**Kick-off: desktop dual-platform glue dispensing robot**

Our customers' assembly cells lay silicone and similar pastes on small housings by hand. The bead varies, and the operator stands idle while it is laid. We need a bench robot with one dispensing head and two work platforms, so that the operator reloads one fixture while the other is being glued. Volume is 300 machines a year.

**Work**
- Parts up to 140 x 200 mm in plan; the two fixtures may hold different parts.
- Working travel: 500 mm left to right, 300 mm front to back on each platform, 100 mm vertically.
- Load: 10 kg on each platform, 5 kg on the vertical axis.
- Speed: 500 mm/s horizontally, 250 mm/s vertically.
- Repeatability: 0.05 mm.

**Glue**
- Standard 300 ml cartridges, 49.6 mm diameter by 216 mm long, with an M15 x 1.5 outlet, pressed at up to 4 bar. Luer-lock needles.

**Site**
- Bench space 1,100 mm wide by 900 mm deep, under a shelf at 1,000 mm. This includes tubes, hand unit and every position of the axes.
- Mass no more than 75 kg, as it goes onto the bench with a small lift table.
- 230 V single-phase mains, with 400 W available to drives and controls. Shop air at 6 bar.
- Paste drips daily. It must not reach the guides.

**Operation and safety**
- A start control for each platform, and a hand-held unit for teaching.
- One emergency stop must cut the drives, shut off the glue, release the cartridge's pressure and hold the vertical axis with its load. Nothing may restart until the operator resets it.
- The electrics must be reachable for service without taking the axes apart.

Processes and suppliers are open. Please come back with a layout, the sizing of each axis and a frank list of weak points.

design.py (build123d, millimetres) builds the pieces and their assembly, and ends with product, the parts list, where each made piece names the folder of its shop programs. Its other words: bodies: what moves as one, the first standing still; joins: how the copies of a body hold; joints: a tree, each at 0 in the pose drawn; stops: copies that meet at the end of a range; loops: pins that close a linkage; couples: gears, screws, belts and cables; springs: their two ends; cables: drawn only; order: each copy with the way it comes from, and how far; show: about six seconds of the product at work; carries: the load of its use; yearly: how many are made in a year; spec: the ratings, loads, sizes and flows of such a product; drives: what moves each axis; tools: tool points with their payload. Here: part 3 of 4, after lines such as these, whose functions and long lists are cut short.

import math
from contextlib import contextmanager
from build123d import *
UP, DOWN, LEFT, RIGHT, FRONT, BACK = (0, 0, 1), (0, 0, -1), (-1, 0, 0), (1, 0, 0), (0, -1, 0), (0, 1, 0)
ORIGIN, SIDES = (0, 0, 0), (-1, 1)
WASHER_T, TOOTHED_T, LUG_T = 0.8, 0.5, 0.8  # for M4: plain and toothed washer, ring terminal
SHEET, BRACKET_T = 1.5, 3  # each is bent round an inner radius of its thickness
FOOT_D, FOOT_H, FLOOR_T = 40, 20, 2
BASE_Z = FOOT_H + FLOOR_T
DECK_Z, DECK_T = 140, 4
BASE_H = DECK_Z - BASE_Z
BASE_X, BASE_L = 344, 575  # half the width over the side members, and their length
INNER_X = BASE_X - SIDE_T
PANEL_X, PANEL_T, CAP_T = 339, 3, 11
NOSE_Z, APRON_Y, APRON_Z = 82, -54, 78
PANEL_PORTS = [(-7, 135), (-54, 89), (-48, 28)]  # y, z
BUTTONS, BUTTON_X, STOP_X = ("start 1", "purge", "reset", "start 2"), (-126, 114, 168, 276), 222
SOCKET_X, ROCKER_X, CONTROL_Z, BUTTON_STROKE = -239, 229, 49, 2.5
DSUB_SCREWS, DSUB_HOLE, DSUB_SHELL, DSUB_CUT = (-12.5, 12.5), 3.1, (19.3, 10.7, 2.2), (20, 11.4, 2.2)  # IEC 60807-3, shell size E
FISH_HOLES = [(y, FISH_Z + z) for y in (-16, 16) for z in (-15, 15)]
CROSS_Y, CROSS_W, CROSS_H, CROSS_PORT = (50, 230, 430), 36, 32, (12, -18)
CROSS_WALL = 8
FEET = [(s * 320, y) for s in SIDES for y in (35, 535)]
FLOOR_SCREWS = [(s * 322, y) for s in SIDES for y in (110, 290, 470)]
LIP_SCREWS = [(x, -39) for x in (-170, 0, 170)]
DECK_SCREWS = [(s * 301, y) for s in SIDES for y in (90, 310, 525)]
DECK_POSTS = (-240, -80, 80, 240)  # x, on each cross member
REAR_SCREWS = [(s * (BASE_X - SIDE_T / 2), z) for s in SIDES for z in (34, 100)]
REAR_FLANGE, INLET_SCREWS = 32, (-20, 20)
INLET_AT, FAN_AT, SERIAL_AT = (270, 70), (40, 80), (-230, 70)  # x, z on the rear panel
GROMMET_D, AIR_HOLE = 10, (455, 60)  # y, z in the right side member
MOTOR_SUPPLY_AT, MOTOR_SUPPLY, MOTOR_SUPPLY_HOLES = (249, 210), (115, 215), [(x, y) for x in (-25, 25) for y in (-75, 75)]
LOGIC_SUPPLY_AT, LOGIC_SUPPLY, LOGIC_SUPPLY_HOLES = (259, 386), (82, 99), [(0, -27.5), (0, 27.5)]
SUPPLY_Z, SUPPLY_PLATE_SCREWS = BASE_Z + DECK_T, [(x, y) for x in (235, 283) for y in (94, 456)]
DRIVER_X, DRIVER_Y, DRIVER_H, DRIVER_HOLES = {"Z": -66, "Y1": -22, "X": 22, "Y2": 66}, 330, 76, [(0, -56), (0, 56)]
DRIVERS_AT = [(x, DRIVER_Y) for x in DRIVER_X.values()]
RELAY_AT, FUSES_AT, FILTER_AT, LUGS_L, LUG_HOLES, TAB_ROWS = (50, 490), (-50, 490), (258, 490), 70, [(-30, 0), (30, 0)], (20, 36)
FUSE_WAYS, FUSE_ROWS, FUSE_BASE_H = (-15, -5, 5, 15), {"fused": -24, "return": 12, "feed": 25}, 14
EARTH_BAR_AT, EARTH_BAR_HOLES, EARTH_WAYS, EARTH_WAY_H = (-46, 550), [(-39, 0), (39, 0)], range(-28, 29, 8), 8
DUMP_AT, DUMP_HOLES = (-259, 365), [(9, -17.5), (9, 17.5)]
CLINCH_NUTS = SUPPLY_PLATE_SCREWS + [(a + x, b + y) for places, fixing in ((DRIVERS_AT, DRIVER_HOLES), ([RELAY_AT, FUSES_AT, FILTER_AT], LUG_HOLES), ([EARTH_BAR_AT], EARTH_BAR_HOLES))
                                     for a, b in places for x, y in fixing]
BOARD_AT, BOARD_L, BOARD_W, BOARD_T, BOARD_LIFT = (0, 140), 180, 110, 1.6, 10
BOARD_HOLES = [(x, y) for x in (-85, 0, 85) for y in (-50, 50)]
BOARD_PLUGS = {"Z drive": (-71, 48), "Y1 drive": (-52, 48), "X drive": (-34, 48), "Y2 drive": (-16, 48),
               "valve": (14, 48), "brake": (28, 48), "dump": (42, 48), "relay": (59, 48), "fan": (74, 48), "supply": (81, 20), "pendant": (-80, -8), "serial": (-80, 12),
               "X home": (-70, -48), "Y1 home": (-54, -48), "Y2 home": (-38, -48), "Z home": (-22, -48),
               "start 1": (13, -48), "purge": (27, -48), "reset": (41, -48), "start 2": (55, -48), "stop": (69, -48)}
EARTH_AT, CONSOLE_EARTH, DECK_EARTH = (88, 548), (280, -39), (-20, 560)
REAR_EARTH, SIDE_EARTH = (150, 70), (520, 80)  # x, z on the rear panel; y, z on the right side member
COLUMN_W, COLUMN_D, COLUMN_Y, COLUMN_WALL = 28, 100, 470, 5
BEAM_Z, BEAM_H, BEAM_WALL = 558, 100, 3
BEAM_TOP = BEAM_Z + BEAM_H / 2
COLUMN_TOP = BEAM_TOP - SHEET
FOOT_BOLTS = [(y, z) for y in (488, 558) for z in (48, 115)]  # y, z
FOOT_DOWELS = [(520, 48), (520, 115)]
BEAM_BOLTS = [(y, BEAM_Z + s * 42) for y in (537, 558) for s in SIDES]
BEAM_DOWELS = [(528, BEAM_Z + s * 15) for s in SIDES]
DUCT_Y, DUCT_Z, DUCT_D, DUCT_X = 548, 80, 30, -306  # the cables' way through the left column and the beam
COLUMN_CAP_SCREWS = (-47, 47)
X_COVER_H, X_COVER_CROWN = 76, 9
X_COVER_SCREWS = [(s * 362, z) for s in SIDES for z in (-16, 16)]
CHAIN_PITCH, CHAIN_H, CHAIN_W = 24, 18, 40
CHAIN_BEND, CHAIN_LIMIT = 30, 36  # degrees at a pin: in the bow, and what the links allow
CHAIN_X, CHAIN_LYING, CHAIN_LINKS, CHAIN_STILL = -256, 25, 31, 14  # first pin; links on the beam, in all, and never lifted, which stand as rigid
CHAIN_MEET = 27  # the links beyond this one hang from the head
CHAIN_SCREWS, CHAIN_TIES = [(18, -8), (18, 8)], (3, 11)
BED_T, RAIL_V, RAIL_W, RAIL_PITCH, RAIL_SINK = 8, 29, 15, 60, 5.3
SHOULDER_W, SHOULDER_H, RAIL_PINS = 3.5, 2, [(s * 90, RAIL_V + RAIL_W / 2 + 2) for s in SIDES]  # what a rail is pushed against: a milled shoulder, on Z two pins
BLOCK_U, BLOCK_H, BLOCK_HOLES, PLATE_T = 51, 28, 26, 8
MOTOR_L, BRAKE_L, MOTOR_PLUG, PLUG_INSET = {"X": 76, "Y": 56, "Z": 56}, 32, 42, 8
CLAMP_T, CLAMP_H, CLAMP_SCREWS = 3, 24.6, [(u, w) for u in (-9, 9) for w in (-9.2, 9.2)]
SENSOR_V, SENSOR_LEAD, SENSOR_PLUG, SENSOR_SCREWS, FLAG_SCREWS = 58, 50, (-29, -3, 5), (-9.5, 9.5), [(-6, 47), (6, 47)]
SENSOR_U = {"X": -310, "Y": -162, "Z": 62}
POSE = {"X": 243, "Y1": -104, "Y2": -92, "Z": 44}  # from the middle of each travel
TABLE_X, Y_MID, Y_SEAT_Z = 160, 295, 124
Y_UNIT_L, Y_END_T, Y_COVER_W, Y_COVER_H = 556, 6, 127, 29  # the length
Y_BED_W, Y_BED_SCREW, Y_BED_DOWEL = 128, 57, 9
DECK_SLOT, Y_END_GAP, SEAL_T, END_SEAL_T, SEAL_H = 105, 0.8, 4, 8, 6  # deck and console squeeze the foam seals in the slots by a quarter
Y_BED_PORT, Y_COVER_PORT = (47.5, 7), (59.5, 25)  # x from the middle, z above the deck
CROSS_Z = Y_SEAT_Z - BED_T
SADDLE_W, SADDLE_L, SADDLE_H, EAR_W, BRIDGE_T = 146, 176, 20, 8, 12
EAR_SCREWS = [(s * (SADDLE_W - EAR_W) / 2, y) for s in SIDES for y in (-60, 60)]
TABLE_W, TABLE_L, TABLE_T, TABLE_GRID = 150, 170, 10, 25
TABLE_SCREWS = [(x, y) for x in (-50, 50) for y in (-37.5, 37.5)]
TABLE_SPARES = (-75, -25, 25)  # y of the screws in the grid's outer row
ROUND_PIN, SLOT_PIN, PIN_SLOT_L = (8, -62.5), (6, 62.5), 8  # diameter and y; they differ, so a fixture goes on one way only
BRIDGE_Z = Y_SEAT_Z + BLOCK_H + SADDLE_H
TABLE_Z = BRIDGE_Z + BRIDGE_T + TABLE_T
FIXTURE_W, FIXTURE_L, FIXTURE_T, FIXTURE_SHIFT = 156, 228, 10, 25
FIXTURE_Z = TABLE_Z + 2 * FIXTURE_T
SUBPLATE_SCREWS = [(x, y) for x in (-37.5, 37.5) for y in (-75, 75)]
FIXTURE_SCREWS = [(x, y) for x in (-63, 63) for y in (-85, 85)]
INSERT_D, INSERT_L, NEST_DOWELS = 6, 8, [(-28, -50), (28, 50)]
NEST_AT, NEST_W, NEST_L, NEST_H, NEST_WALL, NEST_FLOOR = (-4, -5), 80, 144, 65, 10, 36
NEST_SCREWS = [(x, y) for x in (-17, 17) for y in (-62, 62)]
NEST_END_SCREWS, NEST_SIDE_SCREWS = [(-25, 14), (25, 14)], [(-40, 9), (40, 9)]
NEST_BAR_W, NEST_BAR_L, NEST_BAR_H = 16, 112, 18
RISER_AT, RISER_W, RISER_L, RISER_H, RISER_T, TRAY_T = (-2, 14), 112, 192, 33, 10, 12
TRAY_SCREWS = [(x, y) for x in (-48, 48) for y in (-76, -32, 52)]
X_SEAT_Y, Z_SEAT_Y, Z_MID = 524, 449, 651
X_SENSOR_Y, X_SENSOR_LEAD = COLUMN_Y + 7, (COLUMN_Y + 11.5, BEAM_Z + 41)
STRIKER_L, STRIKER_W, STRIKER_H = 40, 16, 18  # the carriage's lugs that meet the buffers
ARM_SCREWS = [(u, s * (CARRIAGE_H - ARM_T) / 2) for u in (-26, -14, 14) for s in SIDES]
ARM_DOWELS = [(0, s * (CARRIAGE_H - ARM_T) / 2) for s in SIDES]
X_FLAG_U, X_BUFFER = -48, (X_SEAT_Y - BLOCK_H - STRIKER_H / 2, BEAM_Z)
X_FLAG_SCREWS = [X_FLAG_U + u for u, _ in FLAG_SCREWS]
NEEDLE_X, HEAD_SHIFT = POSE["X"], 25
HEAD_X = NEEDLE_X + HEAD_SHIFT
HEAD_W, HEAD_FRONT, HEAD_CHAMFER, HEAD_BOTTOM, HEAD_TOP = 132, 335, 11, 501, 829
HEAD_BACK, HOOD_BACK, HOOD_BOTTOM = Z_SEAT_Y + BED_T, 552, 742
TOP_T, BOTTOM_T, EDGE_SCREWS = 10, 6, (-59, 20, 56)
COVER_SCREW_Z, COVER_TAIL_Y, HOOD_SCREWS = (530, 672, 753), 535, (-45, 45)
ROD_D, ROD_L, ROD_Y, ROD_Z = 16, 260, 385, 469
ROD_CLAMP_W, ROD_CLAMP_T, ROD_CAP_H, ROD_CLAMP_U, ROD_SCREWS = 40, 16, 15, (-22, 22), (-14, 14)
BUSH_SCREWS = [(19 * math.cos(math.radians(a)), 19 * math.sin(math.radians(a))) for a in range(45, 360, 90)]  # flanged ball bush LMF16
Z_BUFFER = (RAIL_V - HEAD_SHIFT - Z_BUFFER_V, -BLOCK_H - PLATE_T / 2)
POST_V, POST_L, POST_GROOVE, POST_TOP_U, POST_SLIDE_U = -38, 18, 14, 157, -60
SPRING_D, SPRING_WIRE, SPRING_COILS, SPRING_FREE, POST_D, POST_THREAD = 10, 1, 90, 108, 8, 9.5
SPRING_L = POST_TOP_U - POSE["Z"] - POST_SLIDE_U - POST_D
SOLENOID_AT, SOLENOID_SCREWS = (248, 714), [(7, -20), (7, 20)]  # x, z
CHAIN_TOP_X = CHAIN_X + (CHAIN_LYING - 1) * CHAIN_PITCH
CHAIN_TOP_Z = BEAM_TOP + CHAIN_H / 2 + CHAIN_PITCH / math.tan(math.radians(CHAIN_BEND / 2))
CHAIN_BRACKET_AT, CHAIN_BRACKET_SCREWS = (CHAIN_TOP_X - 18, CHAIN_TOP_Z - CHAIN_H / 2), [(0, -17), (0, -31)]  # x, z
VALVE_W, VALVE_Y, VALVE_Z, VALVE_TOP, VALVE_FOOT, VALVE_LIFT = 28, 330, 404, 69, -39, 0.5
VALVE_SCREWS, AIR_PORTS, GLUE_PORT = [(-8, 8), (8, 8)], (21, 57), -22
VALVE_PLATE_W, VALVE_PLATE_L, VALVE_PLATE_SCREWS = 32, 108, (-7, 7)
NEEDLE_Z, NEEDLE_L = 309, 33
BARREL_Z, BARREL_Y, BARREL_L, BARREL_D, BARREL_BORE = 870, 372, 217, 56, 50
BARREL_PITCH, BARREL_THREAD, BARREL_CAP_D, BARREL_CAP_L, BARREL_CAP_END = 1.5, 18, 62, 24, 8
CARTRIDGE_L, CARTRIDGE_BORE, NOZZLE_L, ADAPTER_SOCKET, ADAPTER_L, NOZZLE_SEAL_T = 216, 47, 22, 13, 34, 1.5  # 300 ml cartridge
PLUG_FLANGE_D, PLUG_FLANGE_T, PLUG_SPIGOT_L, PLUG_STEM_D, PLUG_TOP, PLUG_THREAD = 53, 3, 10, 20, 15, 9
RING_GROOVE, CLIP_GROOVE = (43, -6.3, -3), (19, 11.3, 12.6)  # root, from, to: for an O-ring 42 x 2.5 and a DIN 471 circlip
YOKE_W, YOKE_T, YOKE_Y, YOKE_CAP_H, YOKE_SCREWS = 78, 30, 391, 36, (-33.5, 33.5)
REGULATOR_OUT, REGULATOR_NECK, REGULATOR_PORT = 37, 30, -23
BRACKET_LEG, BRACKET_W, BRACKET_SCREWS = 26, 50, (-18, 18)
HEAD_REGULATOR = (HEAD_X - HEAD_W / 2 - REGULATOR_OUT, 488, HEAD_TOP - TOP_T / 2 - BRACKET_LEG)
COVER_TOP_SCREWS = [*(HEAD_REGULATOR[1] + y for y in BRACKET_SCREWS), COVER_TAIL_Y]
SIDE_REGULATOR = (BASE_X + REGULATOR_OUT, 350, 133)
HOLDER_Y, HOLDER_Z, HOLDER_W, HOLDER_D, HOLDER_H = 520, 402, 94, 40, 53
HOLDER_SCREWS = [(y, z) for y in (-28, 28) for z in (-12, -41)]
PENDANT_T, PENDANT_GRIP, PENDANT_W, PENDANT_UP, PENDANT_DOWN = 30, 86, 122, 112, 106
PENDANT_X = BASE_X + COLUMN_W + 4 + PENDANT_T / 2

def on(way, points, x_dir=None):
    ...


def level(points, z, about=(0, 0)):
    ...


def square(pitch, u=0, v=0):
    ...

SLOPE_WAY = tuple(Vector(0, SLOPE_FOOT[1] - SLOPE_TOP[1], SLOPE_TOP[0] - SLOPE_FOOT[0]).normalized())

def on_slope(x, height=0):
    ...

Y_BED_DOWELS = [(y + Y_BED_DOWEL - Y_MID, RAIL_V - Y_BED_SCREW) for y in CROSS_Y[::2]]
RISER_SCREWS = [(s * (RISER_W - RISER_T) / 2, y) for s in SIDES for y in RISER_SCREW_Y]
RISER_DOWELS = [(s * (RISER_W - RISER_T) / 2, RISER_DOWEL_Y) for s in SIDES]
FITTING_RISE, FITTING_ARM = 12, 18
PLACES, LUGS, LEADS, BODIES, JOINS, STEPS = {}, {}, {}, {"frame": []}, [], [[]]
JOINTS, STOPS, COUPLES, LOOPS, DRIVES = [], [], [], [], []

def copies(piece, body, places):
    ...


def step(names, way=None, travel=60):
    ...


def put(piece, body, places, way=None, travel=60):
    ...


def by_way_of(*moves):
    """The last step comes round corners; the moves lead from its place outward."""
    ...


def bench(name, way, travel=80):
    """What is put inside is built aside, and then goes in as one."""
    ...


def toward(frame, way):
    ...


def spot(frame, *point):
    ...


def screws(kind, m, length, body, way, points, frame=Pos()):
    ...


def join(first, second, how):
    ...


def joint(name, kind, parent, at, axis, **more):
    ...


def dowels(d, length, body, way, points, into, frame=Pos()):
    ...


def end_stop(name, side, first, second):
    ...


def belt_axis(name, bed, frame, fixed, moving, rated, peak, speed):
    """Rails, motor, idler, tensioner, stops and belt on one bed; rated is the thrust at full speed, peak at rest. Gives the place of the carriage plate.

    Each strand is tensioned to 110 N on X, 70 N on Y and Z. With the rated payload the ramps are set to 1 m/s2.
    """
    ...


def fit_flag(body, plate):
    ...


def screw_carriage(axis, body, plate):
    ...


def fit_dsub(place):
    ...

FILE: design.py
def fit_regulator(piece, body, place, bracket, screw_length):
    """On the head, a driver passes the knob to the bracket's screws, so the regulator comes off with its tubes on."""
    put("Regulator bracket", body, place * bracket, toward(place, LEFT))
    screws("Button", 4, screw_length, body, LEFT, [(REGULATOR_OUT - BRACKET_T, y, BRACKET_LEG) for y in BRACKET_SCREWS], place * bracket)
    with bench(piece.lower(), DOWN, 50):
        put(piece, body, place)
        gauge = place * on(LEFT, [(-20, 0, REGULATOR_PORT)])[0]
        step(copies("Gauge dial", body, [gauge * Pos(Z=29)]) + copies("Gauge", body, [gauge]) + copies("Gauge bezel", body, [gauge]), toward(place, LEFT))
        for s in SIDES:
            put("Air elbow", body, place * on((0, s, 0), [(0, s * 20, REGULATOR_PORT)], DOWN)[0], toward(place, (0, s, 0)))
    put(piece + " nut", body, place * Pos(Z=BRACKET_T), UP)


def fit_earth(name, place, nut=True):
    """A ring terminal on a toothed washer, which bites through the coat; under a nut on a stud, or under a screw."""
    up = toward(place, UP)
    put("Toothed washer", "frame", place, up, 16)
    put("Earth lug", "frame", place * Pos(Z=TOOTHED_T), up, 16)
    if nut:
        put("Nut M4", "frame", place * Pos(Z=TOOTHED_T + LUG_T), up, 16)
    else:
        screws("Button", 4, 6, "frame", UP, [(0, 0, TOOTHED_T + LUG_T)], place)
    LUGS[name] = [spot(place, 12, 0, TOOTHED_T + LUG_T + rise) for rise in (0, 14)]


def build_base():
    put("Left side member", "frame", Pos(-BASE_X, 0, BASE_Z))
    put("Cross member", "frame", [Pos(0, y, CROSS_Z) for y in CROSS_Y], RIGHT)
    for side in SIDES:
        if side > 0:
            put("Right side member", "frame", Pos(BASE_X, 0, BASE_Z), RIGHT)
        screws("Sunk", 6, 20, "frame", (side, 0, 0), [(side * BASE_X, y + s * CROSS_PORT[0], CROSS_Z + CROSS_PORT[1]) for y in CROSS_Y for s in SIDES])
    fit_earth("side member", on(LEFT, [(INNER_X, *SIDE_EARTH)], BACK)[0], nut=False)
    with bench("console", FRONT):
        panel = put("Front panel", "frame", Pos())
        fit_earth("console", Pos(*CONSOLE_EARTH, BASE_Z + 6), nut=False)
        inward = tuple(-Vector(SLOPE_WAY))
        for name, place in zip(BUTTONS, on(SLOPE_WAY, [on_slope(x) for x in BUTTON_X], RIGHT)):
            step(copies("Button body", "frame", [place]) + copies("Button plunger", name + " button", [place * Pos(Z=-4)]), SLOPE_WAY)
            joint(name + " button", "slide", "frame", place.position, inward, range=[0, BUTTON_STROKE])
            put("Button nut", "frame", place * Pos(Z=-PANEL_T - 3), inward, 40)
        place = on(SLOPE_WAY, [on_slope(STOP_X)], RIGHT)[0]
        put("Stop collar", "frame", place, SLOPE_WAY)
        step(copies("Stop body", "frame", [place]) + copies("Stop head", "stop button", [place]), SLOPE_WAY)
        # The stop latches when pressed and is turned to release; only its stroke is a joint
        joint("stop button", "slide", "frame", place.position, inward, range=[0, 5])
        put("Stop nut", "frame", place * Pos(Z=-PANEL_T - 6), inward, 30)
        put("Stop contacts", "frame", place, inward, 20)
        place = on(FRONT, [(ROCKER_X, APRON_Y, CONTROL_Z)], RIGHT)[0]
        step(copies("Mains switch", "frame", [place]) + copies("Mains rocker", "mains rocker", [place]), FRONT)
        joint("mains rocker", "hinge", "frame", place.position, UP, range=[0, 14])
        join("Mains switch-1", panel, "snap")
        fit_dsub(on(FRONT, [(SOCKET_X, APRON_Y, CONTROL_Z)], RIGHT)[0])
        for side, name in zip(SIDES, ("Left", "Right")):
            put(name + " corner cap", "frame", Pos(X=side * PANEL_X), (side, 0, 0))
            screws("Cap", 4, 16, "frame", (side, 0, 0), [(side * (PANEL_X + CAP_T - 5), y, z) for y, z in PANEL_PORTS])
            put("Fish plate", "frame", Pos(X=side * (INNER_X - CLAMP_T / 2)), BACK)
            screws("Cap", 4, 10, "frame", (-side, 0, 0), [(side * (INNER_X - CLAMP_T), y, z) for y, z in FISH_HOLES[:2]])
    for side in SIDES:
        screws("Cap", 4, 10, "frame", (-side, 0, 0), [(side * (INNER_X - CLAMP_T), y, z) for y, z in FISH_HOLES[2:]])
        by_way_of((-side * 20, 0, 0), (0, 120, 0), (-side * 40, 0, 0), (0, 0, 120))


def y_ends(side):
    return [Pos(side * TABLE_X, y, DECK_Z) * Rot(Z=turn) for y, turn in ((0, 0), (Y_UNIT_L, 180))]


def build_y_unit(name, side, body):
    frame = on(UP, [(side * TABLE_X + RAIL_V, Y_MID, Y_SEAT_Z)], BACK)[0]
    with bench(name + " unit", UP, 120):
        bed = put("Y bed", "frame", frame)
        plate = belt_axis(name, bed, frame, "frame", body, 70, 125, 500)
        for end in y_ends(side):
            join(put("Y end plate", "frame", end, UP), put("End seal", "frame", end * Pos(0, Y_END_T - END_SEAL_T, Y_END_GAP), toward(end, FRONT), 10), "glue")
            screws("Button", 4, 16, "frame", FRONT, [(s * Y_BED_PORT[0], 0, Y_BED_PORT[1]) for s in SIDES], end)
    for point, member in zip(level(Y_BED_DOWELS, -BED_T - CROSS_WALL), ("Cross member-1", "Cross member-3")):
        dowels(5, 16, "frame", UP, [point], member, frame)
    screws("Cap", 5, 16, "frame", UP, [(side * TABLE_X + s * Y_BED_SCREW, y, Y_SEAT_Z) for y in CROSS_Y for s in SIDES])
    for s in SIDES:
        wall = Pos(side * TABLE_X + s * (Y_BED_PORT[0] + 2), Y_UNIT_L / 2, DECK_Z) * Rot(Z=-90 * s)
        join(put("Deck seal", "frame", wall, (s, 0, 0), 20), bed, "glue")
    return plate


def build_table(side, body, plate):
    with bench(body + " saddle", UP):
        put("Y saddle", body, plate)
        fit_flag(body, plate)
    screw_carriage("Y", body, plate)
    put("Y cover", "frame", Pos(side * TABLE_X, Y_UNIT_L / 2, DECK_Z), UP)
    for end in y_ends(side):
        screws("Button", 3, 12, "frame", FRONT, [(s * Y_COVER_PORT[0], 0, Y_COVER_PORT[1]) for s in SIDES], end)
    table = Pos(side * TABLE_X, plate.position.Y, 0)
    put("Saddle bridge", body, table * Pos(Z=BRIDGE_Z), UP)
    screws("Cap", 4, 16, body, UP, level(EAR_SCREWS, BRIDGE_Z + BRIDGE_T - 5), table)
    top = put("Table plate", body, table * Pos(Z=TABLE_Z - TABLE_T), UP)
    screws("Cap", 5, 16, body, UP, level(TABLE_SCREWS, TABLE_Z - 5.5), table)
    screws("Button", 5, 8, body, UP, [(side * 2.5 * TABLE_GRID, y, TABLE_Z) for y in TABLE_SPARES], table)
    fixture = table * Pos(X=-side * FIXTURE_SHIFT)
    for d, y in (ROUND_PIN, SLOT_PIN):
        dowels(d, 28, body, UP, [(0, y, TABLE_Z - TABLE_T)], top, fixture)
    put("Fixture subplate", body, fixture * Pos(Z=TABLE_Z), UP)
    put("Thread insert", body, [fixture * Pos(p) for p in level(FIXTURE_SCREWS, TABLE_Z + (FIXTURE_T - INSERT_L) / 2)], UP, 12)
    screws("Cap", 5, 12, body, UP, level(SUBPLATE_SCREWS, TABLE_Z + FIXTURE_T - 5.5), fixture)
    put("Right fixture plate" if side > 0 else "Left fixture plate", body, fixture * Pos(Z=TABLE_Z + FIXTURE_T), UP)
    put("Washer M4", body, [fixture * Pos(p) for p in level(FIXTURE_SCREWS, FIXTURE_Z)], UP)
    screws("Button", 4, 20, body, UP, level(FIXTURE_SCREWS, FIXTURE_Z + WASHER_T), fixture)
    return fixture * Pos(Z=FIXTURE_Z)


def build_left_nest(body, fixture):
    nest = fixture * Pos(*NEST_AT)
    dowels(5, 16, body, UP, level(NEST_DOWELS, -9), "Left fixture plate-1", nest)
    with bench("left nest", UP):
        put("Nest core", body, nest)
        for half in (nest, nest * Rot(Z=180)):
            put("Nest end", body, half * Pos(Y=-NEST_L / 2), UP)
            screws("Button", 4, 20, body, FRONT, [(x, -NEST_L / 2 - NEST_WALL, z) for x, z in NEST_END_SCREWS], half)
            put("Nest side", body, half * Pos(X=NEST_W / 2), toward(half, RIGHT))
            put("Nest bar", body, half * Pos(X=NEST_W / 2 + NEST_WALL), toward(half, RIGHT))
            screws("Cap", 4, 30, body, RIGHT, [(NEST_W / 2 + NEST_WALL + NEST_BAR_W - 5, y, z) for y, z in NEST_SIDE_SCREWS], half)
    put("Washer M4", body, [nest * Pos(p) for p in level(NEST_SCREWS, NEST_FLOOR)], UP)
    screws("Cap", 4, 45, body, UP, level(NEST_SCREWS, NEST_FLOOR + WASHER_T), nest)


def build_right_nest(body, fixture):
    nest, top = fixture * Pos(*RISER_AT), RISER_H + RISER_T
    dowels(5, 50, body, UP, level(RISER_DOWELS, -9), "Right fixture plate-1", nest)
    put("Riser wall", body, [nest * Pos(X=s * (RISER_W - RISER_T) / 2) for s in SIDES], UP)
    put("Riser top", body, nest * Pos(Z=RISER_H), UP)
    screws("Cap", 4, 45, body, UP, level(RISER_SCREWS, top - 6), nest)
    put("Nest tray", body, nest * Pos(Z=top), UP)
    screws("Sunk", 4, 20, body, UP, level(TRAY_SCREWS, top + TRAY_T), nest)

def build_gantry():
    frame = on(FRONT, [(0, X_SEAT_Y, BEAM_Z)], RIGHT)[0]

    def bolt(side, bolts, length, pins, into):
        out = (side, 0, 0)
        screws("Cap", 6, length, "frame", out, [(side * (BASE_X + COLUMN_WALL), y, z) for y, z in bolts])
        dowels(5, 35, "frame", out, [(side * (BASE_X - 7), y, z) for y, z in pins], into)

    def erect(side, name):
        inward = (-side, 0, 0)
        with bench(name + " column", (side, 0, 0)):
            post = put(name + " column", "frame", Pos(side * BASE_X, COLUMN_Y, BASE_Z))
            end_stop("X", side, "X carriage-1", put("Buffer", "frame", on(inward, [(side * BASE_X, *X_BUFFER)])[0], inward))
            if side < 0:
                join(put("Upper duct bush", "frame", on(RIGHT, [(-BASE_X, DUCT_Y, BEAM_Z)])[0], RIGHT), post, "snap")
                join(put("Short grommet", "frame", on(RIGHT, [(-BASE_X, *X_SENSOR_LEAD)])[0], RIGHT), post, "snap")
            cap = Pos(side * (BASE_X + COLUMN_W / 2), COLUMN_Y + COLUMN_D / 2, COLUMN_TOP)
            put("Column cap", "frame", cap, UP)
            screws("Button", 3, 8, "frame", UP, [(0, y, SHEET) for y in COLUMN_CAP_SCREWS], cap)
        bolt(side, FOOT_BOLTS, 12, FOOT_DOWELS, name + " side member-1")

    # Column, beam and column go on from the sides, face to face; beam and cross members are milled to length
    erect(-1, "Left")
    with bench("X unit", RIGHT):
        beam = put("X beam", "frame", frame)
        plate = belt_axis("X", beam, frame, "frame", "head", 95, 195, 500)
        sensor = on(DOWN, [(SENSOR_U["X"], X_SENSOR_Y, BEAM_TOP - BEAM_WALL)], RIGHT)[0]
        put("Home sensor", "frame", sensor, FRONT)
        screws("Button", 3, 10, "frame", DOWN, [(u, 0, -BEAM_WALL) for u in SENSOR_SCREWS], sensor)
        put("Nut M3", "frame", [sensor * Pos(u, 0, 4) for u in SENSOR_SCREWS], DOWN, 8)
        by_way_of((0, 0, -8), (0, -40, 0))
        LEADS["X home"] = spot(sensor, *SENSOR_PLUG)
        put("X carriage", "head", plate, FRONT)  # clocked square on its two dowels before it is screwed tight
        dowels(4, 10, "head", UP, level(ARM_DOWELS, X_SEAT_Y - BLOCK_H - HEAD_BACK - 5), "X carriage-1", plate)
        screw_carriage("X", "head", plate)
        put("X flag", "head", plate * Pos(Z=STRIKER_H), FRONT)
        screws("Button", 3, 6, "head", UP, [(u, 0, STRIKER_H + SHEET) for u in X_FLAG_SCREWS], plate)
    bolt(-1, BEAM_BOLTS, 16, BEAM_DOWELS, beam)
    erect(1, "Right")
    bolt(1, BEAM_BOLTS, 16, BEAM_DOWELS, beam)
    join(put("Lower duct bush", "frame", on(RIGHT, [(-INNER_X, DUCT_Y, DUCT_Z)])[0], RIGHT), "Left column-1", "snap")
    put("X cover", "frame", Pos(0, COLUMN_Y, BEAM_Z), FRONT)
    screws("Button", 4, 12, "frame", FRONT, [(x, COLUMN_Y - X_COVER_CROWN + 3, BEAM_Z + z) for x, z in X_COVER_SCREWS])


Z_FRAME = on(FRONT, [(NEEDLE_X + RAIL_V, Z_SEAT_Y, Z_MID)], UP)[0]
SPRING_ENDS = [spot(Z_FRAME, POST_TOP_U - POST_D / 2 - drop, POST_V, POST_GROOVE) for drop in (SPRING_L, 0)]
VALVE = Pos(NEEDLE_X, VALVE_Y, VALVE_Z)
BARREL = on(BACK, [(HEAD_X, BARREL_Y, BARREL_Z)], DOWN)[0]
ADAPTER = BARREL * Pos(Z=ADAPTER_SOCKET - NOZZLE_SEAL_T - NOZZLE_L) * Rot(X=180)
SOLENOID = Pos(SOLENOID_AT[0], HEAD_BACK, SOLENOID_AT[1])


def build_head():
    head = Pos(HEAD_X, Z_SEAT_Y, 0)
    with bench("Z unit", FRONT, 120):
        bed = put("Z back plate", "head", Z_FRAME)
        put("Spring post", "head", Z_FRAME * Pos(POST_TOP_U, POST_V, 0), FRONT)
        screws("Cap", 4, 16, "head", DOWN, [(POST_TOP_U, POST_V, -BED_T)], Z_FRAME)
        dowels(4, 10, "head", UP, level(RAIL_PINS, -7), bed, Z_FRAME)
        plate = belt_axis("Z", bed, Z_FRAME, "head", "slide", 95, 125, 250)
        with bench("Z slide", FRONT):
            put("Z slide", "slide", plate)
            fit_flag("slide", plate)
            put("Spring post", "slide", plate * Pos(POST_SLIDE_U, POST_V, 0) * Rot(X=180), BACK)
            screws("Cap", 4, 16, "slide", UP, [(POST_SLIDE_U, POST_V, PLATE_T)], plate)
        screw_carriage("Z", "slide", plate)
        put("Z spring", "head", Pos(SPRING_ENDS[0]), RIGHT)
        clamps = [Pos(NEEDLE_X, ROD_Y, plate.position.Z + u) for u in ROD_CLAMP_U]
        saddles = put("Rod saddle", "slide", clamps, FRONT)
        dowels(4, 20, "slide", FRONT, [(0, ROD_D, 0)], saddles[1], clamps[1])
        rod = put("Z rod", "slide", Pos(NEEDLE_X, ROD_Y, ROD_Z), FRONT)
        for clamp in clamps:
            join(put("Rod cap", "slide", clamp * Rot(Z=180), FRONT), rod, "clamp")
            screws("Cap", 4, 50, "slide", FRONT, [(x, -ROD_CAP_H, 0) for x in ROD_SCREWS], clamp)
        with bench("solenoid valve", BACK):
            put("Solenoid valve", "head", SOLENOID)
            put("Air fitting", "head", [SOLENOID * place for place in on(LEFT, [(-13.5, 9, -9.5), (-13.5, 9, 9.5)], UP)], LEFT)
            put("Air tee", "head", SOLENOID * on(RIGHT, [(13.5, 9, 0)], UP)[0], RIGHT)
        screws("Cap", 3, 25, "head", BACK, [(x, 18, z) for x, z in SOLENOID_SCREWS], SOLENOID)
        bracket = Pos(CHAIN_BRACKET_AT[0], HEAD_BACK, CHAIN_BRACKET_AT[1])
        put("Chain bracket", "head", bracket, BACK)
        screws("Button", 4, 10, "head", BACK, [(x, BRACKET_T, z) for x, z in CHAIN_BRACKET_SCREWS], bracket)
    screws("Cap", 4, 12, "head", FRONT, [(NEEDLE_X + u, Z_SEAT_Y + 4.5, BEAM_Z + v) for u, v in ARM_SCREWS])
    with bench("head bottom", DOWN, 100):  # the rod centres it before its screws are tightened
        put("Z bottom plate", "head", head * Pos(Z=HEAD_BOTTOM))
        bush = Pos(NEEDLE_X, ROD_Y, HEAD_BOTTOM + BOTTOM_T)
        put("Ball bush", "head", bush, UP)
        screws("Cap", 4, 12, "head", UP, level(BUSH_SCREWS, 6), bush)
        end_stop("Z", -1, "Z slide-1", put("Buffer", "head", head * Pos(*Z_BUFFER, HEAD_BOTTOM + BOTTOM_T), UP))
    screws("Button", 4, 12, "head", DOWN, [(x, BED_T / 2, HEAD_BOTTOM) for x in EDGE_SCREWS], head)


def close_head():
    head, yoke = Pos(HEAD_X, Z_SEAT_Y, 0), Pos(HEAD_X, YOKE_Y + YOKE_T / 2, BARREL_Z)
    with bench("head top", UP):
        put("Z top plate", "head", head * Pos(Z=HEAD_TOP - TOP_T))
        put("Barrel saddle", "head", yoke * Rot(X=-90), UP)
        screws("Cap", 4, 20, "head", DOWN, [(x, 0, HEAD_TOP - TOP_T - BARREL_Z) for x in YOKE_SCREWS], yoke)
    screws("Cap", 4, 12, "head", UP, [(x, BED_T / 2, HEAD_TOP - 5) for x in EDGE_SCREWS], head)
    put("Z cover", "head", Pos(HEAD_X, HEAD_FRONT, HEAD_BOTTOM), FRONT, 240)
    fit_regulator("Glue regulator", "head", Pos(HEAD_REGULATOR), Pos(), 12)
    for s in SIDES:
        screws("Button", 4, 8, "head", (s, 0, 0), [(s * HEAD_W / 2, BED_T / 2, z) for z in COVER_SCREW_Z], head)
        screws("Button", 4, 8, "head", (s, 0, 0), [(HEAD_X + s * HEAD_W / 2, y, HEAD_TOP - TOP_T / 2) for y in (COVER_TOP_SCREWS if s > 0 else [COVER_TAIL_Y])])
    put("Hood back", "head", Pos(HEAD_X, HOOD_BACK - SHEET, HEAD_TOP), BACK)
    screws("Button", 4, 8, "head", BACK, [(HEAD_X + x, HOOD_BACK, HEAD_TOP - TOP_T / 2) for x in HOOD_SCREWS])
    with bench("cartridge holder", UP):
        barrel = put("Barrel", "head", BARREL)
        put("Front barrel cap", "head", BARREL * Pos(Z=-BARREL_CAP_END), FRONT)
        put("Glue cartridge", "head", BARREL, BACK, 250)
        with bench("adapter", FRONT):
            put("Cartridge adapter", "head", ADAPTER)
            put("Nozzle washer", "head", ADAPTER * Pos(Z=ADAPTER_SOCKET - NOZZLE_SEAL_T), BACK)
        with bench("rear cap", BACK):
            plug = BARREL * Pos(Z=BARREL_L)
            put("Cartridge plug", "head", plug)
            put("Plug O-ring", "head", plug * Pos(Z=sum(RING_GROOVE[1:]) / 2), FRONT, 20)
            put("Rear barrel cap", "head", plug * Pos(Z=PLUG_FLANGE_T + BARREL_CAP_END) * Rot(X=180), BACK)
            put("Circlip", "head", plug * Pos(Z=CLIP_GROOVE[1]), BACK, 20)
            put("Air elbow", "head", plug * Pos(Z=PLUG_TOP), BACK)
    join(put("Barrel clamp", "head", yoke * Rot(X=90), UP), barrel, "clamp")
    screws("Cap", 4, 40, "head", UP, [(x, 0, YOKE_CAP_H - 5) for x in YOKE_SCREWS], yoke)


AIR_ELBOWS = [VALVE * on(FRONT, [(0, -VALVE_W / 2, z)], LEFT)[0] * Rot(Z=droop) for z, droop in zip(AIR_PORTS, (10, 35))]
GLUE_ELBOW = VALVE * on(FRONT, [(0, -VALVE_W / 2, GLUE_PORT)], UP)[0] * Rot(Z=-20)


def build_valve():
    clamp = Pos(NEEDLE_X, ROD_Y, ROD_Z + ROD_CLAMP_T / 2)
    with bench("valve arm", FRONT):
        arm = put("Valve arm", "slide", clamp * Rot(Z=180))
        dowels(4, 20, "slide", BACK, [(0, -ROD_D, 0)], arm, clamp)
    for half in (arm, put("Rod cap", "slide", clamp, BACK, 30)):
        join(half, "Z rod-1", "clamp")
    screws("Cap", 4, 25, "slide", BACK, [(x, ROD_CAP_H, 0) for x in ROD_SCREWS], clamp)
    put("Valve plate", "slide", VALVE * Pos(Y=VALVE_W / 2), FRONT)
    screws("Cap", 4, 12, "slide", FRONT, [(x, VALVE_W / 2 + 4.5, clamp.position.Z - VALVE_Z) for x in VALVE_PLATE_SCREWS], VALVE)
    unit = [name for piece in ("Valve cylinder", "Valve adjuster", "Valve body") for name in copies(piece, "slide", [VALVE])]
    step(unit + copies("Valve piston", "valve", [VALVE]) + copies("Valve spring", "slide", [VALVE * Pos(Z=42)]), FRONT)
    joint("valve", "slide", "slide", VALVE.position, UP, range=[0, VALVE_LIFT])
    STOPS.extend({"joint": "valve", "at": at, "between": ["Valve piston-1", other]} for at, other in ((0, "Valve body-1"), (VALVE_LIFT, "Valve adjuster-1")))
    screws("Cap", 3, 35, "slide", FRONT, [(x, -VALVE_W / 2, z) for x, z in VALVE_SCREWS], VALVE)
    put("Valve elbow", "slide", AIR_ELBOWS, FRONT)
    put("Glue elbow", "slide", GLUE_ELBOW, FRONT)
    put("Needle", "slide", Pos(NEEDLE_X, VALVE_Y, NEEDLE_Z), DOWN, 20)


def chain_angles(x):
    """The bend at each pin of the cable chain when the head has moved by x: the bow rolls at half the head's speed."""
    first = CHAIN_LYING + x / (2 * CHAIN_PITCH)
    return [CHAIN_BEND * max(0, min(k + 1, first + 180 / CHAIN_BEND) - max(k, first)) for k in range(CHAIN_LINKS + 1)]


def build_chain():
    """Gives each link's body and place."""
    place, angles, links = Pos(CHAIN_X, DUCT_Y, BEAM_TOP + CHAIN_H / 2), chain_angles(0), []
    ends = (("frame", place), ("head", Pos(CHAIN_TOP_X, DUCT_Y, CHAIN_TOP_Z)))
    names = copies("Chain fixed end", "frame", [ends[0][1]]) + copies("Chain moving end", "head", [ends[1][1]])
    for k in range(CHAIN_LINKS):
        body, place = "frame" if k < CHAIN_STILL else f"chain {k + 1}", place * Rot(Y=-angles[k])
        names += copies("Chain link", body, [place])
        links.append((body, place))
        place = place * Pos(X=CHAIN_PITCH)
    row = [*links, ends[1]]
    for k in (*range(CHAIN_STILL, CHAIN_MEET), *range(CHAIN_LINKS, CHAIN_MEET, -1)):
        parent, child, axis = (k - 1, k, FRONT) if k < CHAIN_MEET else (k, k - 1, BACK)
        joint(f"chain pin {k + 1}", "hinge", row[parent][0], row[k][1].position, axis, moves=row[child][0], range=[-angles[k], CHAIN_LIMIT - angles[k]], limp=True)
    LOOPS.append({"between": [row[CHAIN_MEET - 1][0], row[CHAIN_MEET][0]], "at": list(row[CHAIN_MEET][1].position), "axis": list(FRONT)})
    STEPS[-1] += [{"put": [name], "in_place": "opened"} for name in names]
    for body, end in ends:
        screws("Button", 3, 6, body, UP, [(-x, y, 2 - CHAIN_H / 2) for x, y in CHAIN_SCREWS], end)
    return links


DUMP = Pos(*DUMP_AT, BASE_Z)
DUMP_ELBOWS = [DUMP * on(way, [at], BACK)[0] for way, at in ((RIGHT, (13.5, -8, 9)), (LEFT, (-13.5, 0, 9)))]  # supply, outlet


def build_electrics():
    """The bare frame gets its floor and feet; the electrics then go in from above, the supplies from behind."""
    with bench("floor", DOWN):
        floor = put("Floor pan", "frame", Pos(Z=FOOT_H))
        for m, points in ((4, level(CLINCH_NUTS, FOOT_H)), (3, level(DUMP_HOLES, FOOT_H, DUMP_AT))):
            for nut in put(f"Clinch nut M{m}", "frame", on(DOWN, points), DOWN):
                join(nut, floor, "press")
        put("Board standoff", "frame", on(UP, level(BOARD_HOLES, BASE_Z, BOARD_AT)), UP)
        screws("Button", 3, 6, "frame", DOWN, level(BOARD_HOLES, FOOT_H, BOARD_AT))
        screws("Button", 4, 12, "frame", DOWN, [(*EARTH_AT, FOOT_H)])
        for name, rise in (("inlet", 0), ("bar", TOOTHED_T + LUG_T + 3.2)):
            fit_earth(name, Pos(*EARTH_AT, BASE_Z + rise) * Rot(Z=180 if rise else 0))
    screws("Button", 4, 8, "frame", DOWN, level(FLOOR_SCREWS + LIP_SCREWS, FOOT_H))
    put("Foot", "frame", on(UP, level(FEET, 0)), DOWN)
    with bench("supplies", BACK, BASE_L):
        put("Supply plate", "frame", Pos(Z=BASE_Z))
        for piece, at, fixing, m in (("Motor supply", MOTOR_SUPPLY_AT, MOTOR_SUPPLY_HOLES, 4), ("Logic supply", LOGIC_SUPPLY_AT, LOGIC_SUPPLY_HOLES, 3)):
            put(piece, "frame", Pos(*at, SUPPLY_Z), UP)
            screws("Sunk", m, 8, "frame", DOWN, level(fixing, BASE_Z, at))
    for piece, places in (("Stepper driver", DRIVERS_AT), ("Relay", [RELAY_AT]), ("Fuse block", [FUSES_AT]), ("Earth bar", [EARTH_BAR_AT]), ("Mains filter", [FILTER_AT])):
        put(piece, "frame", [Pos(*at, BASE_Z) for at in places], UP, BASE_H)
    screws("Button", 4, 8, "frame", UP, level(CLINCH_NUTS, SUPPLY_Z))
    with bench("dump valve", UP, BASE_H):
        put("Dump valve", "frame", DUMP)
        for elbow in DUMP_ELBOWS:
            put("Air elbow", "frame", elbow, toward(elbow, UP))
    screws("Cap", 3, 25, "frame", UP, level(DUMP_HOLES, 18), DUMP)
    put("Motion board", "frame", Pos(*BOARD_AT, BASE_Z + BOARD_LIFT), UP)
    screws("Button", 3, 6, "frame", UP, level(BOARD_HOLES, BASE_Z + BOARD_LIFT + BOARD_T, BOARD_AT))


def close_base():
    with bench("deck", BACK, BASE_L + 50):
        put("Deck", "frame", Pos(Z=DECK_Z - DECK_T))
        screws("Sunk", 4, 10, "frame", UP, [(*DECK_EARTH, DECK_Z)])
        fit_earth("deck", on(DOWN, [(*DECK_EARTH, DECK_Z - DECK_T)], LEFT)[0])
    screws("Sunk", 4, 10, "frame", UP, level(DECK_SCREWS, DECK_Z))
    outside = BASE_L + SHEET
    with bench("rear panel", BACK):
        put("Rear panel", "frame", Pos(Y=BASE_L))
        inlet, serial = on(BACK, [(x, outside, z) for x, z in (INLET_AT, SERIAL_AT)], LEFT)
        put("Mains inlet", "frame", inlet, BACK)
        screws("Button", 3, 8, "frame", UP, [(x, 0, 3) for x in INLET_SCREWS], inlet)
        fit_dsub(serial)
        put("Nut M3", "frame", [place * Pos(x, 0, -SHEET) * Rot(180, 0, 30) for place, pair in ((inlet, INLET_SCREWS), (serial, DSUB_SCREWS)) for x in pair], FRONT)
        screws("Button", 4, 8, "frame", BACK, [(REAR_EARTH[0], outside, REAR_EARTH[1])])
        fit_earth("rear panel", on(FRONT, [(REAR_EARTH[0], BASE_L, REAR_EARTH[1])], LEFT)[0])
        fan = on(FRONT, [(FAN_AT[0], BASE_L, FAN_AT[1])], RIGHT)[0]
        step(copies("Fan frame", "frame", [fan]) + copies("Fan rotor", "fan", [fan]), FRONT)
        joint("fan", "hinge", "frame", spot(fan, 0, 0, 12), FRONT)
        screws("Cap", 4, 30, "frame", DOWN, level(square(50), -SHEET), fan)
        put("Nut M4", "frame", [fan * Pos(p) for p in level(square(50), 25)], FRONT)
    screws("Button", 4, 8, "frame", BACK, [(x, outside, z) for x, z in REAR_SCREWS])


def build_accessories():
    fit_regulator("Regulator", "frame", Pos(SIDE_REGULATOR) * Rot(Z=180), Pos(Z=BRACKET_T) * Rot(X=180), 10)
    join(put("Grommet", "frame", on(RIGHT, [(BASE_X, *AIR_HOLE)])[0], RIGHT), "Right side member-1", "snap")
    place = Pos(BASE_X + COLUMN_W, HOLDER_Y, HOLDER_Z)
    hooks = put("Pendant holder", "frame", [place, place * Pos(Z=-HOLDER_H) * Rot(X=180)], RIGHT)
    screws("Button", 3, 6, "frame", RIGHT, [(SHEET, y, z) for y, z in HOLDER_SCREWS], place)
    pendant = put("Pendant", "frame", Pos(PENDANT_X, HOLDER_Y, HOLDER_Z), UP, 160)
    for hook in hooks:
        join(pendant, hook, "rests")
    socket = on(FRONT, [(SOCKET_X, APRON_Y, CONTROL_Z)], RIGHT)[0]
    put("Pendant plug", "frame", socket, FRONT)
    put("Thumb screw", "frame", [socket * Pos(x, 0, 22) for x in DSUB_SCREWS], FRONT)


build_base()
build_electrics()
SADDLES = build_y_unit("Y1", -1, "left table"), build_y_unit("Y2", 1, "right table")
put("Deck post", "frame", on(UP, [(x, y, CROSS_Z) for x in DECK_POSTS for y in CROSS_Y]), UP)
build_left_nest("left table", build_table(-1, "left table", SADDLES[0]))
build_right_nest("right table", build_table(1, "right table", SADDLES[1]))
build_gantry()
build_accessories()
build_head()
CHAIN = build_chain()
close_head()
build_valve()
close_base()


# Cables and tubes
# Mains, 230 V 3.4 A: fused inlet - filter - two-pole rocker - logic supply, and on through two poles of the relay to the motor supply.
# Earth: the inlet's wire has its own nut on a stud in the floor; under a second nut a wire goes on to the earth bar,
#   which has a way each for the two supplies, filter, side member, console, deck and rear panel.
# Motor rail, 24 V 14.6 A, motor supply: fuse block, 5 A a branch - four drivers of 4.2 A peak - a four-core cable to each motor, 2.8 A.
# Control rail, 24 V 2.2 A, logic supply: motion board, which makes its own 3.3 V, 0.5 A, and has a keyed plug for each of these:
#   step, direction and alarm of each driver (six ways for Z, five for X and Y); four home sensors and four buttons on optical inputs; pendant and serial socket on RS232;
#   and, on five plugs that fit no other socket, the fan, 0.08 A, the relay, 0.08 A, the Z brake, 0.38 A, the solenoid and the dump valve, 0.13 A each.
# The stop button's first contact feeds those four coils, so it cuts the drives, sets the brake, shuts the valve and vents the cartridge; its second is an input.
# The relay holds itself by its third pole, and only the reset button pulls it in again.
# The drivers' alarm contacts lie in series and gate brake, solenoid and dump valve: a fault or a dead motor rail drops all three, and a rail that outlives a stop shows a welded relay.
# Air, 6 bar: side regulator - dump valve - tee - solenoid - the valve's upper port, which shuts it, or with the coil on its lower port, which opens it.
# Glue, 0.2 to 4 bar: tee - head regulator, which empties backward when the air is dumped - plug - cartridge's piston - white tube - valve - needle.
# Each axis has coding pins in a place of its own, in its plugs at board, driver and motor, so that none takes another's lead.
# Motors, brake, sensors and solenoids unplug where they sit, and the chain's crossbars snap open. The cores of a cable are left out

CABLES = []
CLEAR_TUBE, SHEATH = "#dfe4ea plastic", "black rubber"


def run(body, corners, radius):
    """Points and directions along straight runs with rounded corners."""
    corners = [Vector(c) for c in corners]
    legs = [b - a for a, b in zip(corners, corners[1:])]
    points = [(corners[0], legs[0])]
    for k, (corner, before, after) in enumerate(zip(corners[1:], legs, legs[1:])):
        room = min(before.length * (0.9 if k == 0 else 0.49), after.length * (0.9 if k == len(legs) - 2 else 0.49))
        back = min(max(radius * math.tan(math.radians(before.get_angle(after) / 2)), 3), room)
        points += [(corner - before.normalized() * back, before), (corner + after.normalized() * back, after)]
    return [[body, tuple(p), tuple(way.normalized())] for p, way in (*points, (corners[-1], legs[-1]))]


def drape(stations, first, last):
    """A free curve through (body, point) stations."""
    points = [Vector(p) for _, p in stations]
    ways = [first, *[tuple(((b - a).normalized() + (c - b).normalized()).normalized()) for a, b, c in zip(points, points[1:], points[2:])], last]
    return [[body, tuple(p), way] for (body, _), p, way in zip(stations, points, ways)]


def cable(d, finish, through):
    CABLES.append({"d": d, "finish": finish, "through": through})


def wire(d, finish, *corners):
    cable(d, finish, run("frame", corners, 3.2 * d))


def from_plug(name, z, pole=0):
    x, y, _ = level([BOARD_PLUGS[name]], 0, (BOARD_AT[0] + 1.25 * pole, BOARD_AT[1]))[0]
    return [(x, y, BASE_Z + BOARD_LIFT + BOARD_T), (x, y, z)]


def from_terminal(supply, k, z):
    """k counts the terminals from the middle of their strip."""
    (x, y), (_, length) = {"motor": (MOTOR_SUPPLY_AT, MOTOR_SUPPLY), "logic": (LOGIC_SUPPLY_AT, LOGIC_SUPPLY)}[supply]
    x, y = x + 9.5 * k, y + 2 - length / 2
    return [(x, y, SUPPLY_Z + 15), (x, y - 13, SUPPLY_Z + 15), (x, y - 13, z)]


def from_tab(case, x, side, out, row=0):
    """side is -1 for a tab at the front, 1 at the back."""
    (a, b), reach = {"relay": (RELAY_AT, 25), "filter": (FILTER_AT, 30)}[case]
    return [(a + x, b + side * (reach + y), BASE_Z + TAB_ROWS[row]) for y in (0, out)]


def upright(about, point, foot, z):
    return [*level([point], BASE_Z + foot, about), *level([point], z, about)]


def from_driver(axis, y, z):
    return upright((DRIVER_X[axis], DRIVER_Y), (0, y), DRIVER_H, z)


def motor_lead(axis, z):
    """Arches out of its driver, and down behind it."""
    return [*from_driver(axis, 36, 120), *[(DRIVER_X[axis], DRIVER_Y + 70, height) for height in (120, z)]]


def wire_power():
    (inlet_x, inlet_z), tabs, low, over = INLET_AT, BASE_L + SHEET - 32, BASE_Z + TAB_ROWS[0], SUPPLY_Z + 40
    for s, k, colour in ((1, 4, "brown plastic"), (-1, 3, "blue plastic")):
        lane, high = 312 + 2 * s, over + 2 * s
        # Each pole of the rocker has its two tabs side by side, the way it rocks: live above, neutral below, fed from the right
        rocker = lambda side: [(ROCKER_X + 5.5 * side, y, CONTROL_Z + 5.5 * s) for y in (APRON_Y + 26, 10 - 3 * s)]
        wire(2.6, colour, (inlet_x + 7 * s, tabs, inlet_z + 3), (inlet_x + 7 * s, tabs - 13, inlet_z + 3), *from_tab("filter", 12 * s, 1, 11)[::-1])
        wire(2.6, colour, *from_tab("filter", 12 * s, -1, 14 - 3 * s), (lane, 446 + 3 * s, low), (lane, 80, low), *rocker(1)[::-1])
        wire(2.6, colour, *rocker(-1), (lane, 80, high), (lane, 290, high), *from_terminal("logic", k - 2, high)[::-1])
        wire(2.6, colour, *from_terminal("logic", k - 2, high), (126 - 2 * s, 340, high), (126 - 2 * s, 420, low), *from_tab("relay", 12 * s, -1, 22 - 3 * s)[::-1])
        wire(2.6, colour, *from_tab("relay", 12 * s, 1, 12 - 2 * s), (150 - 2 * s, 527 - 2 * s, low), (150 - 2 * s, 92, high + 6), *from_terminal("motor", k, high + 6)[::-1])
    wire(2.6, "green plastic", (inlet_x, tabs, inlet_z + 7), (inlet_x, tabs - 20, inlet_z + 7), (232, 540, 50), *LUGS["inlet"][::-1])
    bonds = ([(-74, 535, 100), (-20, 545, 100), *LUGS["deck"][::-1]],
             [(-66, 535, 86), (120, 535, 86), *LUGS["rear panel"][::-1]],
             [(-58, 535, 82), (130, 530, 82), (130, 400, 78), (130, 92, 78), *from_terminal("motor", 2, 78)[::-1]],
             [(-50, 535, 78), (136, 533, 78), (136, 330, 74), *from_terminal("logic", 0, 74)[::-1]],
             [(-42, 535, 62), (140, 535, 62), (150, 537, 52), (FILTER_AT[0], 556, low), *from_tab("filter", 0, 1, 0)[:1]],
             [(-34, 535, 58), (134, 539, 58), (200, 560, 36), (306, 560, 36), *LUGS["side member"][::-1]],
             [(-26, 535, 54), (130, 543, 54), (200, 566, 32), (300, 566, 32), (326, 566, 36), (326, 500, 54), (326, 0, 46), *LUGS["console"][::-1]],
             [(20, 535, 36), *LUGS["bar"][::-1]])
    for x, way in zip(EARTH_WAYS, bonds):
        wire(2.6, "green plastic", *level([(x, 0), (x, -15)], BASE_Z + EARTH_WAY_H, EARTH_BAR_AT), *way)
    for s, k, row, colour in ((-1, -2, "fused", "red plastic"), (1, -1, "return", "black plastic")):
        wire(3.4, colour, *from_terminal("motor", k, over), (110 + 3 * s, 270, over), (110 + 3 * s, 450 + 3 * s, 78), *upright(FUSES_AT, (10 * s, FUSE_ROWS["feed"]), FUSE_BASE_H, 78)[::-1])
        for axis, x in zip(DRIVER_X, FUSE_WAYS):
            wire(2.4, colour, *upright(FUSES_AT, (x, FUSE_ROWS[row]), FUSE_BASE_H, 128 + 2 * s), *from_driver(axis, 15 - 3 * s, 128 + 2 * s)[::-1])
        wire(2, colour, *from_terminal("logic", k, 60), (180, 300, 60), *from_plug("supply", 60, 1.6 * s)[::-1])


def wire_controls():
    for axis in DRIVER_X:
        wire(4, "grey plastic", *from_plug(axis + " drive", 124), *from_driver(axis, -24, 124)[::-1])
    for axis in ("Y1", "Y2"):
        x, y, z = LEADS[axis + " motor"]
        wire(5, SHEATH, *motor_lead(axis, z), (x, y - 56, z), (x, y, z))
        wire(3, "grey plastic", *from_plug(axis + " home", 78), *LEADS[axis + " home"])
    for k, (name, x, depth) in enumerate((*zip(BUTTONS, BUTTON_X, [37] * 4), ("stop", STOP_X, 47))):
        for s, colour in ((-1, "white plastic"), (1, "black plastic"), *[(-2.5, "red plastic"), (2.5, "orange plastic")] * (name == "stop")):
            wire(1.6, colour, *from_plug(name, 50 + 2 * k, s), (x - 50 * (x > 0) + 2 * s, 40 + 4 * k, 62 + 3 * k), on_slope(x + 5 * s, -depth - 22), on_slope(x + 5 * s, -depth))
    wire(4, "grey plastic", *from_plug("pendant", 56), (SOCKET_X, 100, CONTROL_Z), (SOCKET_X, APRON_Y + 10, CONTROL_Z))
    wire(3, "grey plastic", *from_plug("serial", 50), (-300, 260, 50), (-300, 480, 50), (SERIAL_AT[0], 520, 62), (SERIAL_AT[0], BASE_L + SHEET - 10, SERIAL_AT[1]))
    for s, row, colour in ((-1, 1, "orange plastic"), (0, 0, "black plastic"), (1, 1, "white plastic")):  # the relay's coil above, its holding pole below
        wire(1.6, colour, *from_plug("relay", 54, 3.2 * s), (89 + 2 * s, 260, 54), (89 + 2 * s, 410, 54), *from_tab("relay", 12 * s, -1, 30, row)[::-1])
    wire(1.6, "white plastic", *from_tab("relay", 12, 1, 7, 1), *from_tab("relay", 0, 1, 7)[::-1])
    for s, colour in ((-1, "red plastic"), (1, "black plastic")):
        wire(1.6, colour, *from_plug("fan", 60, s), (98 + s, 260, 60), (98 + s, 420, 60), (98 + s, BASE_L - 12 + s, 70), (FAN_AT[0] + 30, BASE_L - 12 + s, 70))
        wire(1.6, colour, *from_plug("dump", 66 + s, s), (-100, 240, 66 + s), *upright(DUMP_AT, (2 * s, -48), 34, 68 + s)[::-1])


def wire_gantry():
    outer, inner, top = -BASE_X - 19, -BASE_X - 12, CHAIN_TOP_Z
    (motor_x, motor_y, motor_z), sensor_x = LEADS["Z motor"], LEADS["Z home"][0][0]
    tee_x, tee_y, tee_z = spot(SOLENOID, 13.5 + FITTING_RISE, 9, 0)
    port = lambda regulator, s: (regulator[0], regulator[1] + s * (20 + FITTING_RISE), regulator[2] + REGULATOR_PORT - FITTING_ARM)
    air, low = port(SIDE_REGULATOR, 1), DUCT_Z - 4
    supply, dumped = ([spot(elbow, FITTING_ARM + out, 0, FITTING_RISE) for out in (0, 30)] for elbow in DUMP_ELBOWS)
    wire(6, SHEATH, air, (*air[:2], AIR_HOLE[1]), (air[0], *AIR_HOLE), (supply[0][0], *AIR_HOLE), *supply[::-1])
    for d, finish, lane, start, end in (
            (5, SHEATH, -9.5, [*motor_lead("Z", 76), (-284, 440, 76)], [(motor_x, None, top), (motor_x, motor_y, top), (motor_x, motor_y, motor_z)]),
            (3, SHEATH, -4, [*from_plug("brake", 80), (-300, 330, 80)], [(motor_x, None, top), *[(motor_x, motor_y + BRAKE_L, motor_z - drop) for drop in (12, 0)]]),
            (6, SHEATH, 1.5, dumped, [(250, None, top), (250, 520, tee_z + 39), (tee_x, tee_y, tee_z + 39), (tee_x, tee_y, tee_z + FITTING_ARM)]),
            (3, SHEATH, 7, [*from_plug("Z home", 72), (-160, 300, 72), (-170, 440, 81)], [(sensor_x, None, top), *LEADS["Z home"]]),
            (3, SHEATH, 10.5, [*from_plug("valve", 72), (-154, 300, 72), (-165, 446, 81)], [(240, None, top), (240, None, tee_z - 60), spot(SOLENOID, -8, 34, -60)])):
        y, x = DUCT_Y + lane, -272 + 2.4 * lane
        rise = [*start, (x, 490, low), (x, y, low), (outer, y, low), (outer, y, BEAM_Z + 4), (DUCT_X, y, BEAM_Z + 4), (DUCT_X, y, BEAM_TOP + CHAIN_H / 2), (CHAIN_X, y, BEAM_TOP + CHAIN_H / 2)]
        links = [[body, spot(place, CHAIN_PITCH / 2, lane, 0), toward(place, RIGHT)] for body, place in CHAIN[CHAIN_STILL - 1:]]
        cable(d, finish, run("frame", rise, 3.2 * d) + links + run("head", [(CHAIN_TOP_X, y, top), *[(a, b or y, c) for a, b, c in end]], 3.2 * d))
    STEPS[0].append({"put": copies("Cable tie", "frame", [Pos(CHAIN_X - x, DUCT_Y, BEAM_TOP + CHAIN_H / 2) for x in CHAIN_TIES]), "in_place": "tied"})
    low, (x, y, z) = DUCT_Z + 3, LEADS["X motor"]
    wire(5, SHEATH, *motor_lead("X", 52), (-190, 436, 52), (-190, 480, 52), (-200, DUCT_Y, low), (inner, DUCT_Y, low), (inner, DUCT_Y, BEAM_Z - 3), (x - 20, DUCT_Y, BEAM_Z - 3), (x - 20, y, z), (x, y, z))
    _, y, z = LEADS["X home"]
    wire(3, "grey plastic", *from_plug("X home", 66), (-308, 200, 66), (-308, 470, 66), (-308, 510, low), (-308, DUCT_Y - 6, low), (inner, DUCT_Y - 6, low), (inner, DUCT_Y - 6, 140), (outer, y, 400),
         (outer, y, z), LEADS["X home"])
    inlet, outlet, barrel = port(HEAD_REGULATOR, 1), port(HEAD_REGULATOR, -1), BARREL_Y + BARREL_L + PLUG_TOP + FITTING_RISE
    cable(6, CLEAR_TUBE, run("head", [(tee_x, tee_y, tee_z - FITTING_ARM), (tee_x, tee_y, tee_z - 38), (tee_x, 515, tee_z - 38), (*inlet[:2], 700), inlet], 19))
    cable(6, CLEAR_TUBE, run("head", [outlet, (*outlet[:2], 733), (215, barrel, 715), (HEAD_X, barrel, 760), (HEAD_X, barrel, BARREL_Z - FITTING_ARM)], 19))


AIR_LOOP = [(168, 448, 718), (132, 426, 704), (79, 408, 663), (38, 393, 602), (27, 376, 515), (40, 366, 470), (67, 356, 437), (106, 344, 417), (149, 331, 415)]
TIES = [(1, 0), (2, 0), (3, -5), (4, 0), (6, 0), (8, 0)]  # station, and mm past it; they only bind tube to tube, and the whole loop flexes with Z
GLUE_LOOP = [(268, 296, 870), (273, 258, 850), (273, 233, 804), (254, 223, 749), (216, 223, 683), (161, 228, 620), (105, 240, 578), (80, 268, 566), (120, 297, 570), (173, 303, 557)]
SPARE_CORD = [(270, 170, 3), (240, 400, 3), (150, 490, 3), (60, 400, 3), (30, 140, 3)]  # a bight under the base, which lets the pendant come to the front
PENDANT_CORD = [(374, 450, 216), (355, 345, 186), (360, 298, 120), (362, 270, 40), (345, 200, 3), *SPARE_CORD, (-150, 60, 3), (SOCKET_X, -20, 3), (SOCKET_X, -90, 3), (SOCKET_X, -128, 26)]

def hang_tubes():
    stations = [("head" if z > 450 else "slide", (x, y, z)) for x, y, z in AIR_LOOP]
    frames = [(body, Plane(p, x_dir=Vector(way).cross(Vector(BACK)), z_dir=way).location) for body, p, way in drape(stations, (-0.88, -0.47, -0.1), (0.96, -0.28, 0))]
    for s, elbow in zip((-1, 1), AIR_ELBOWS):
        pair = [[body, spot(frame, 3.1 * s, 0, 0), toward(frame, UP)] for body, frame in frames]
        cable(6, CLEAR_TUBE, [["head", spot(SOLENOID, -32.5, 9, -9.5 * s), LEFT], *pair, ["slide", spot(elbow, FITTING_ARM, 0, FITTING_RISE), toward(elbow, LEFT)]])
    STEPS[0].append({"put": [copies("Tube tie", frames[k][0], [frames[k][1] * Pos(Z=past)])[0] for k, past in TIES], "in_place": "tied"})
    stations = [("head", p) for p in (spot(ADAPTER, 0, 0, ADAPTER_L), *GLUE_LOOP)]
    stations += [("slide", p) for p in ((219, 294, 521), (244, 289, 474), (252, 295, 430), spot(GLUE_ELBOW, FITTING_ARM, 0, FITTING_RISE))]
    cable(8, "white plastic", drape(stations, FRONT, toward(GLUE_ELBOW, LEFT)))
    cord = [(PENDANT_X - 5, HOLDER_Y, HOLDER_Z - PENDANT_DOWN - 42), *PENDANT_CORD, (SOCKET_X, APRON_Y - 56, CONTROL_Z)]
    cable(5.5, "#f0a050 plastic", drape([("frame", p) for p in cord], DOWN, BACK))


wire_power()
wire_controls()
wire_gantry()
hang_tubes()


SHOW, AXES_AT = [], dict.fromkeys(POSE, 0)


def go(seconds, **target):
    start, end = dict(AXES_AT), {**AXES_AT, **target}
    marks = [-2 * CHAIN_PITCH * k for k in range(CHAIN_LYING - CHAIN_STILL)]
    shares = sorted((x - start["X"]) / (end["X"] - start["X"]) for x in marks if min(start["X"], end["X"]) < x < max(start["X"], end["X"]))
    for before, share in zip([0, *shares], [*shares, 1]):
        old = chain_angles(AXES_AT["X"])
        AXES_AT.update({axis: round(start[axis] + share * (end[axis] - start[axis]), 2) for axis in start})
        new = chain_angles(AXES_AT["X"])
        bends = {f"chain pin {k + 1}": new[k] - chain_angles(0)[k] for k in range(CHAIN_STILL, CHAIN_LINKS + 1) if k != CHAIN_MEET and min(old[k], new[k]) < CHAIN_BEND}
        SHOW.append({"move": {**AXES_AT, **bends}, "seconds": round(seconds * (share - before), 3), "steady": True})


def lay_bead(table, side, nest, half_x, half_y, top, **meanwhile):
    x, y = side * (TABLE_X - FIXTURE_SHIFT) + nest[0] - NEEDLE_X, VALVE_Y - Y_MID - POSE[table] - nest[1]
    SHOW.extend({"move": {f"start {table[1]} button": stroke}, "seconds": 0.08} for stroke in (BUTTON_STROKE, 0))
    go(0.7, X=x + half_x, **{table: y - half_y}, **meanwhile)
    go(0.3, Z=top + 1 - NEEDLE_Z)
    SHOW.append({"move": {"valve": VALVE_LIFT}, "seconds": 0.1})
    for move in ({table: y + half_y}, {"X": x - half_x}, {table: y - half_y}, {"X": x + half_x}):
        go(0.45 if "X" in move else 0.6, **move)
    SHOW.append({"move": {"valve": 0}, "seconds": 0.1})
    go(0.3, Z=6)


lay_bead("Y2", 1, RISER_AT, 42, 85, FIXTURE_Z + RISER_H + RISER_T + TRAY_T, Y1=-45)
lay_bead("Y1", -1, NEST_AT, 42, 77, FIXTURE_Z + NEST_H, Y2=-58)
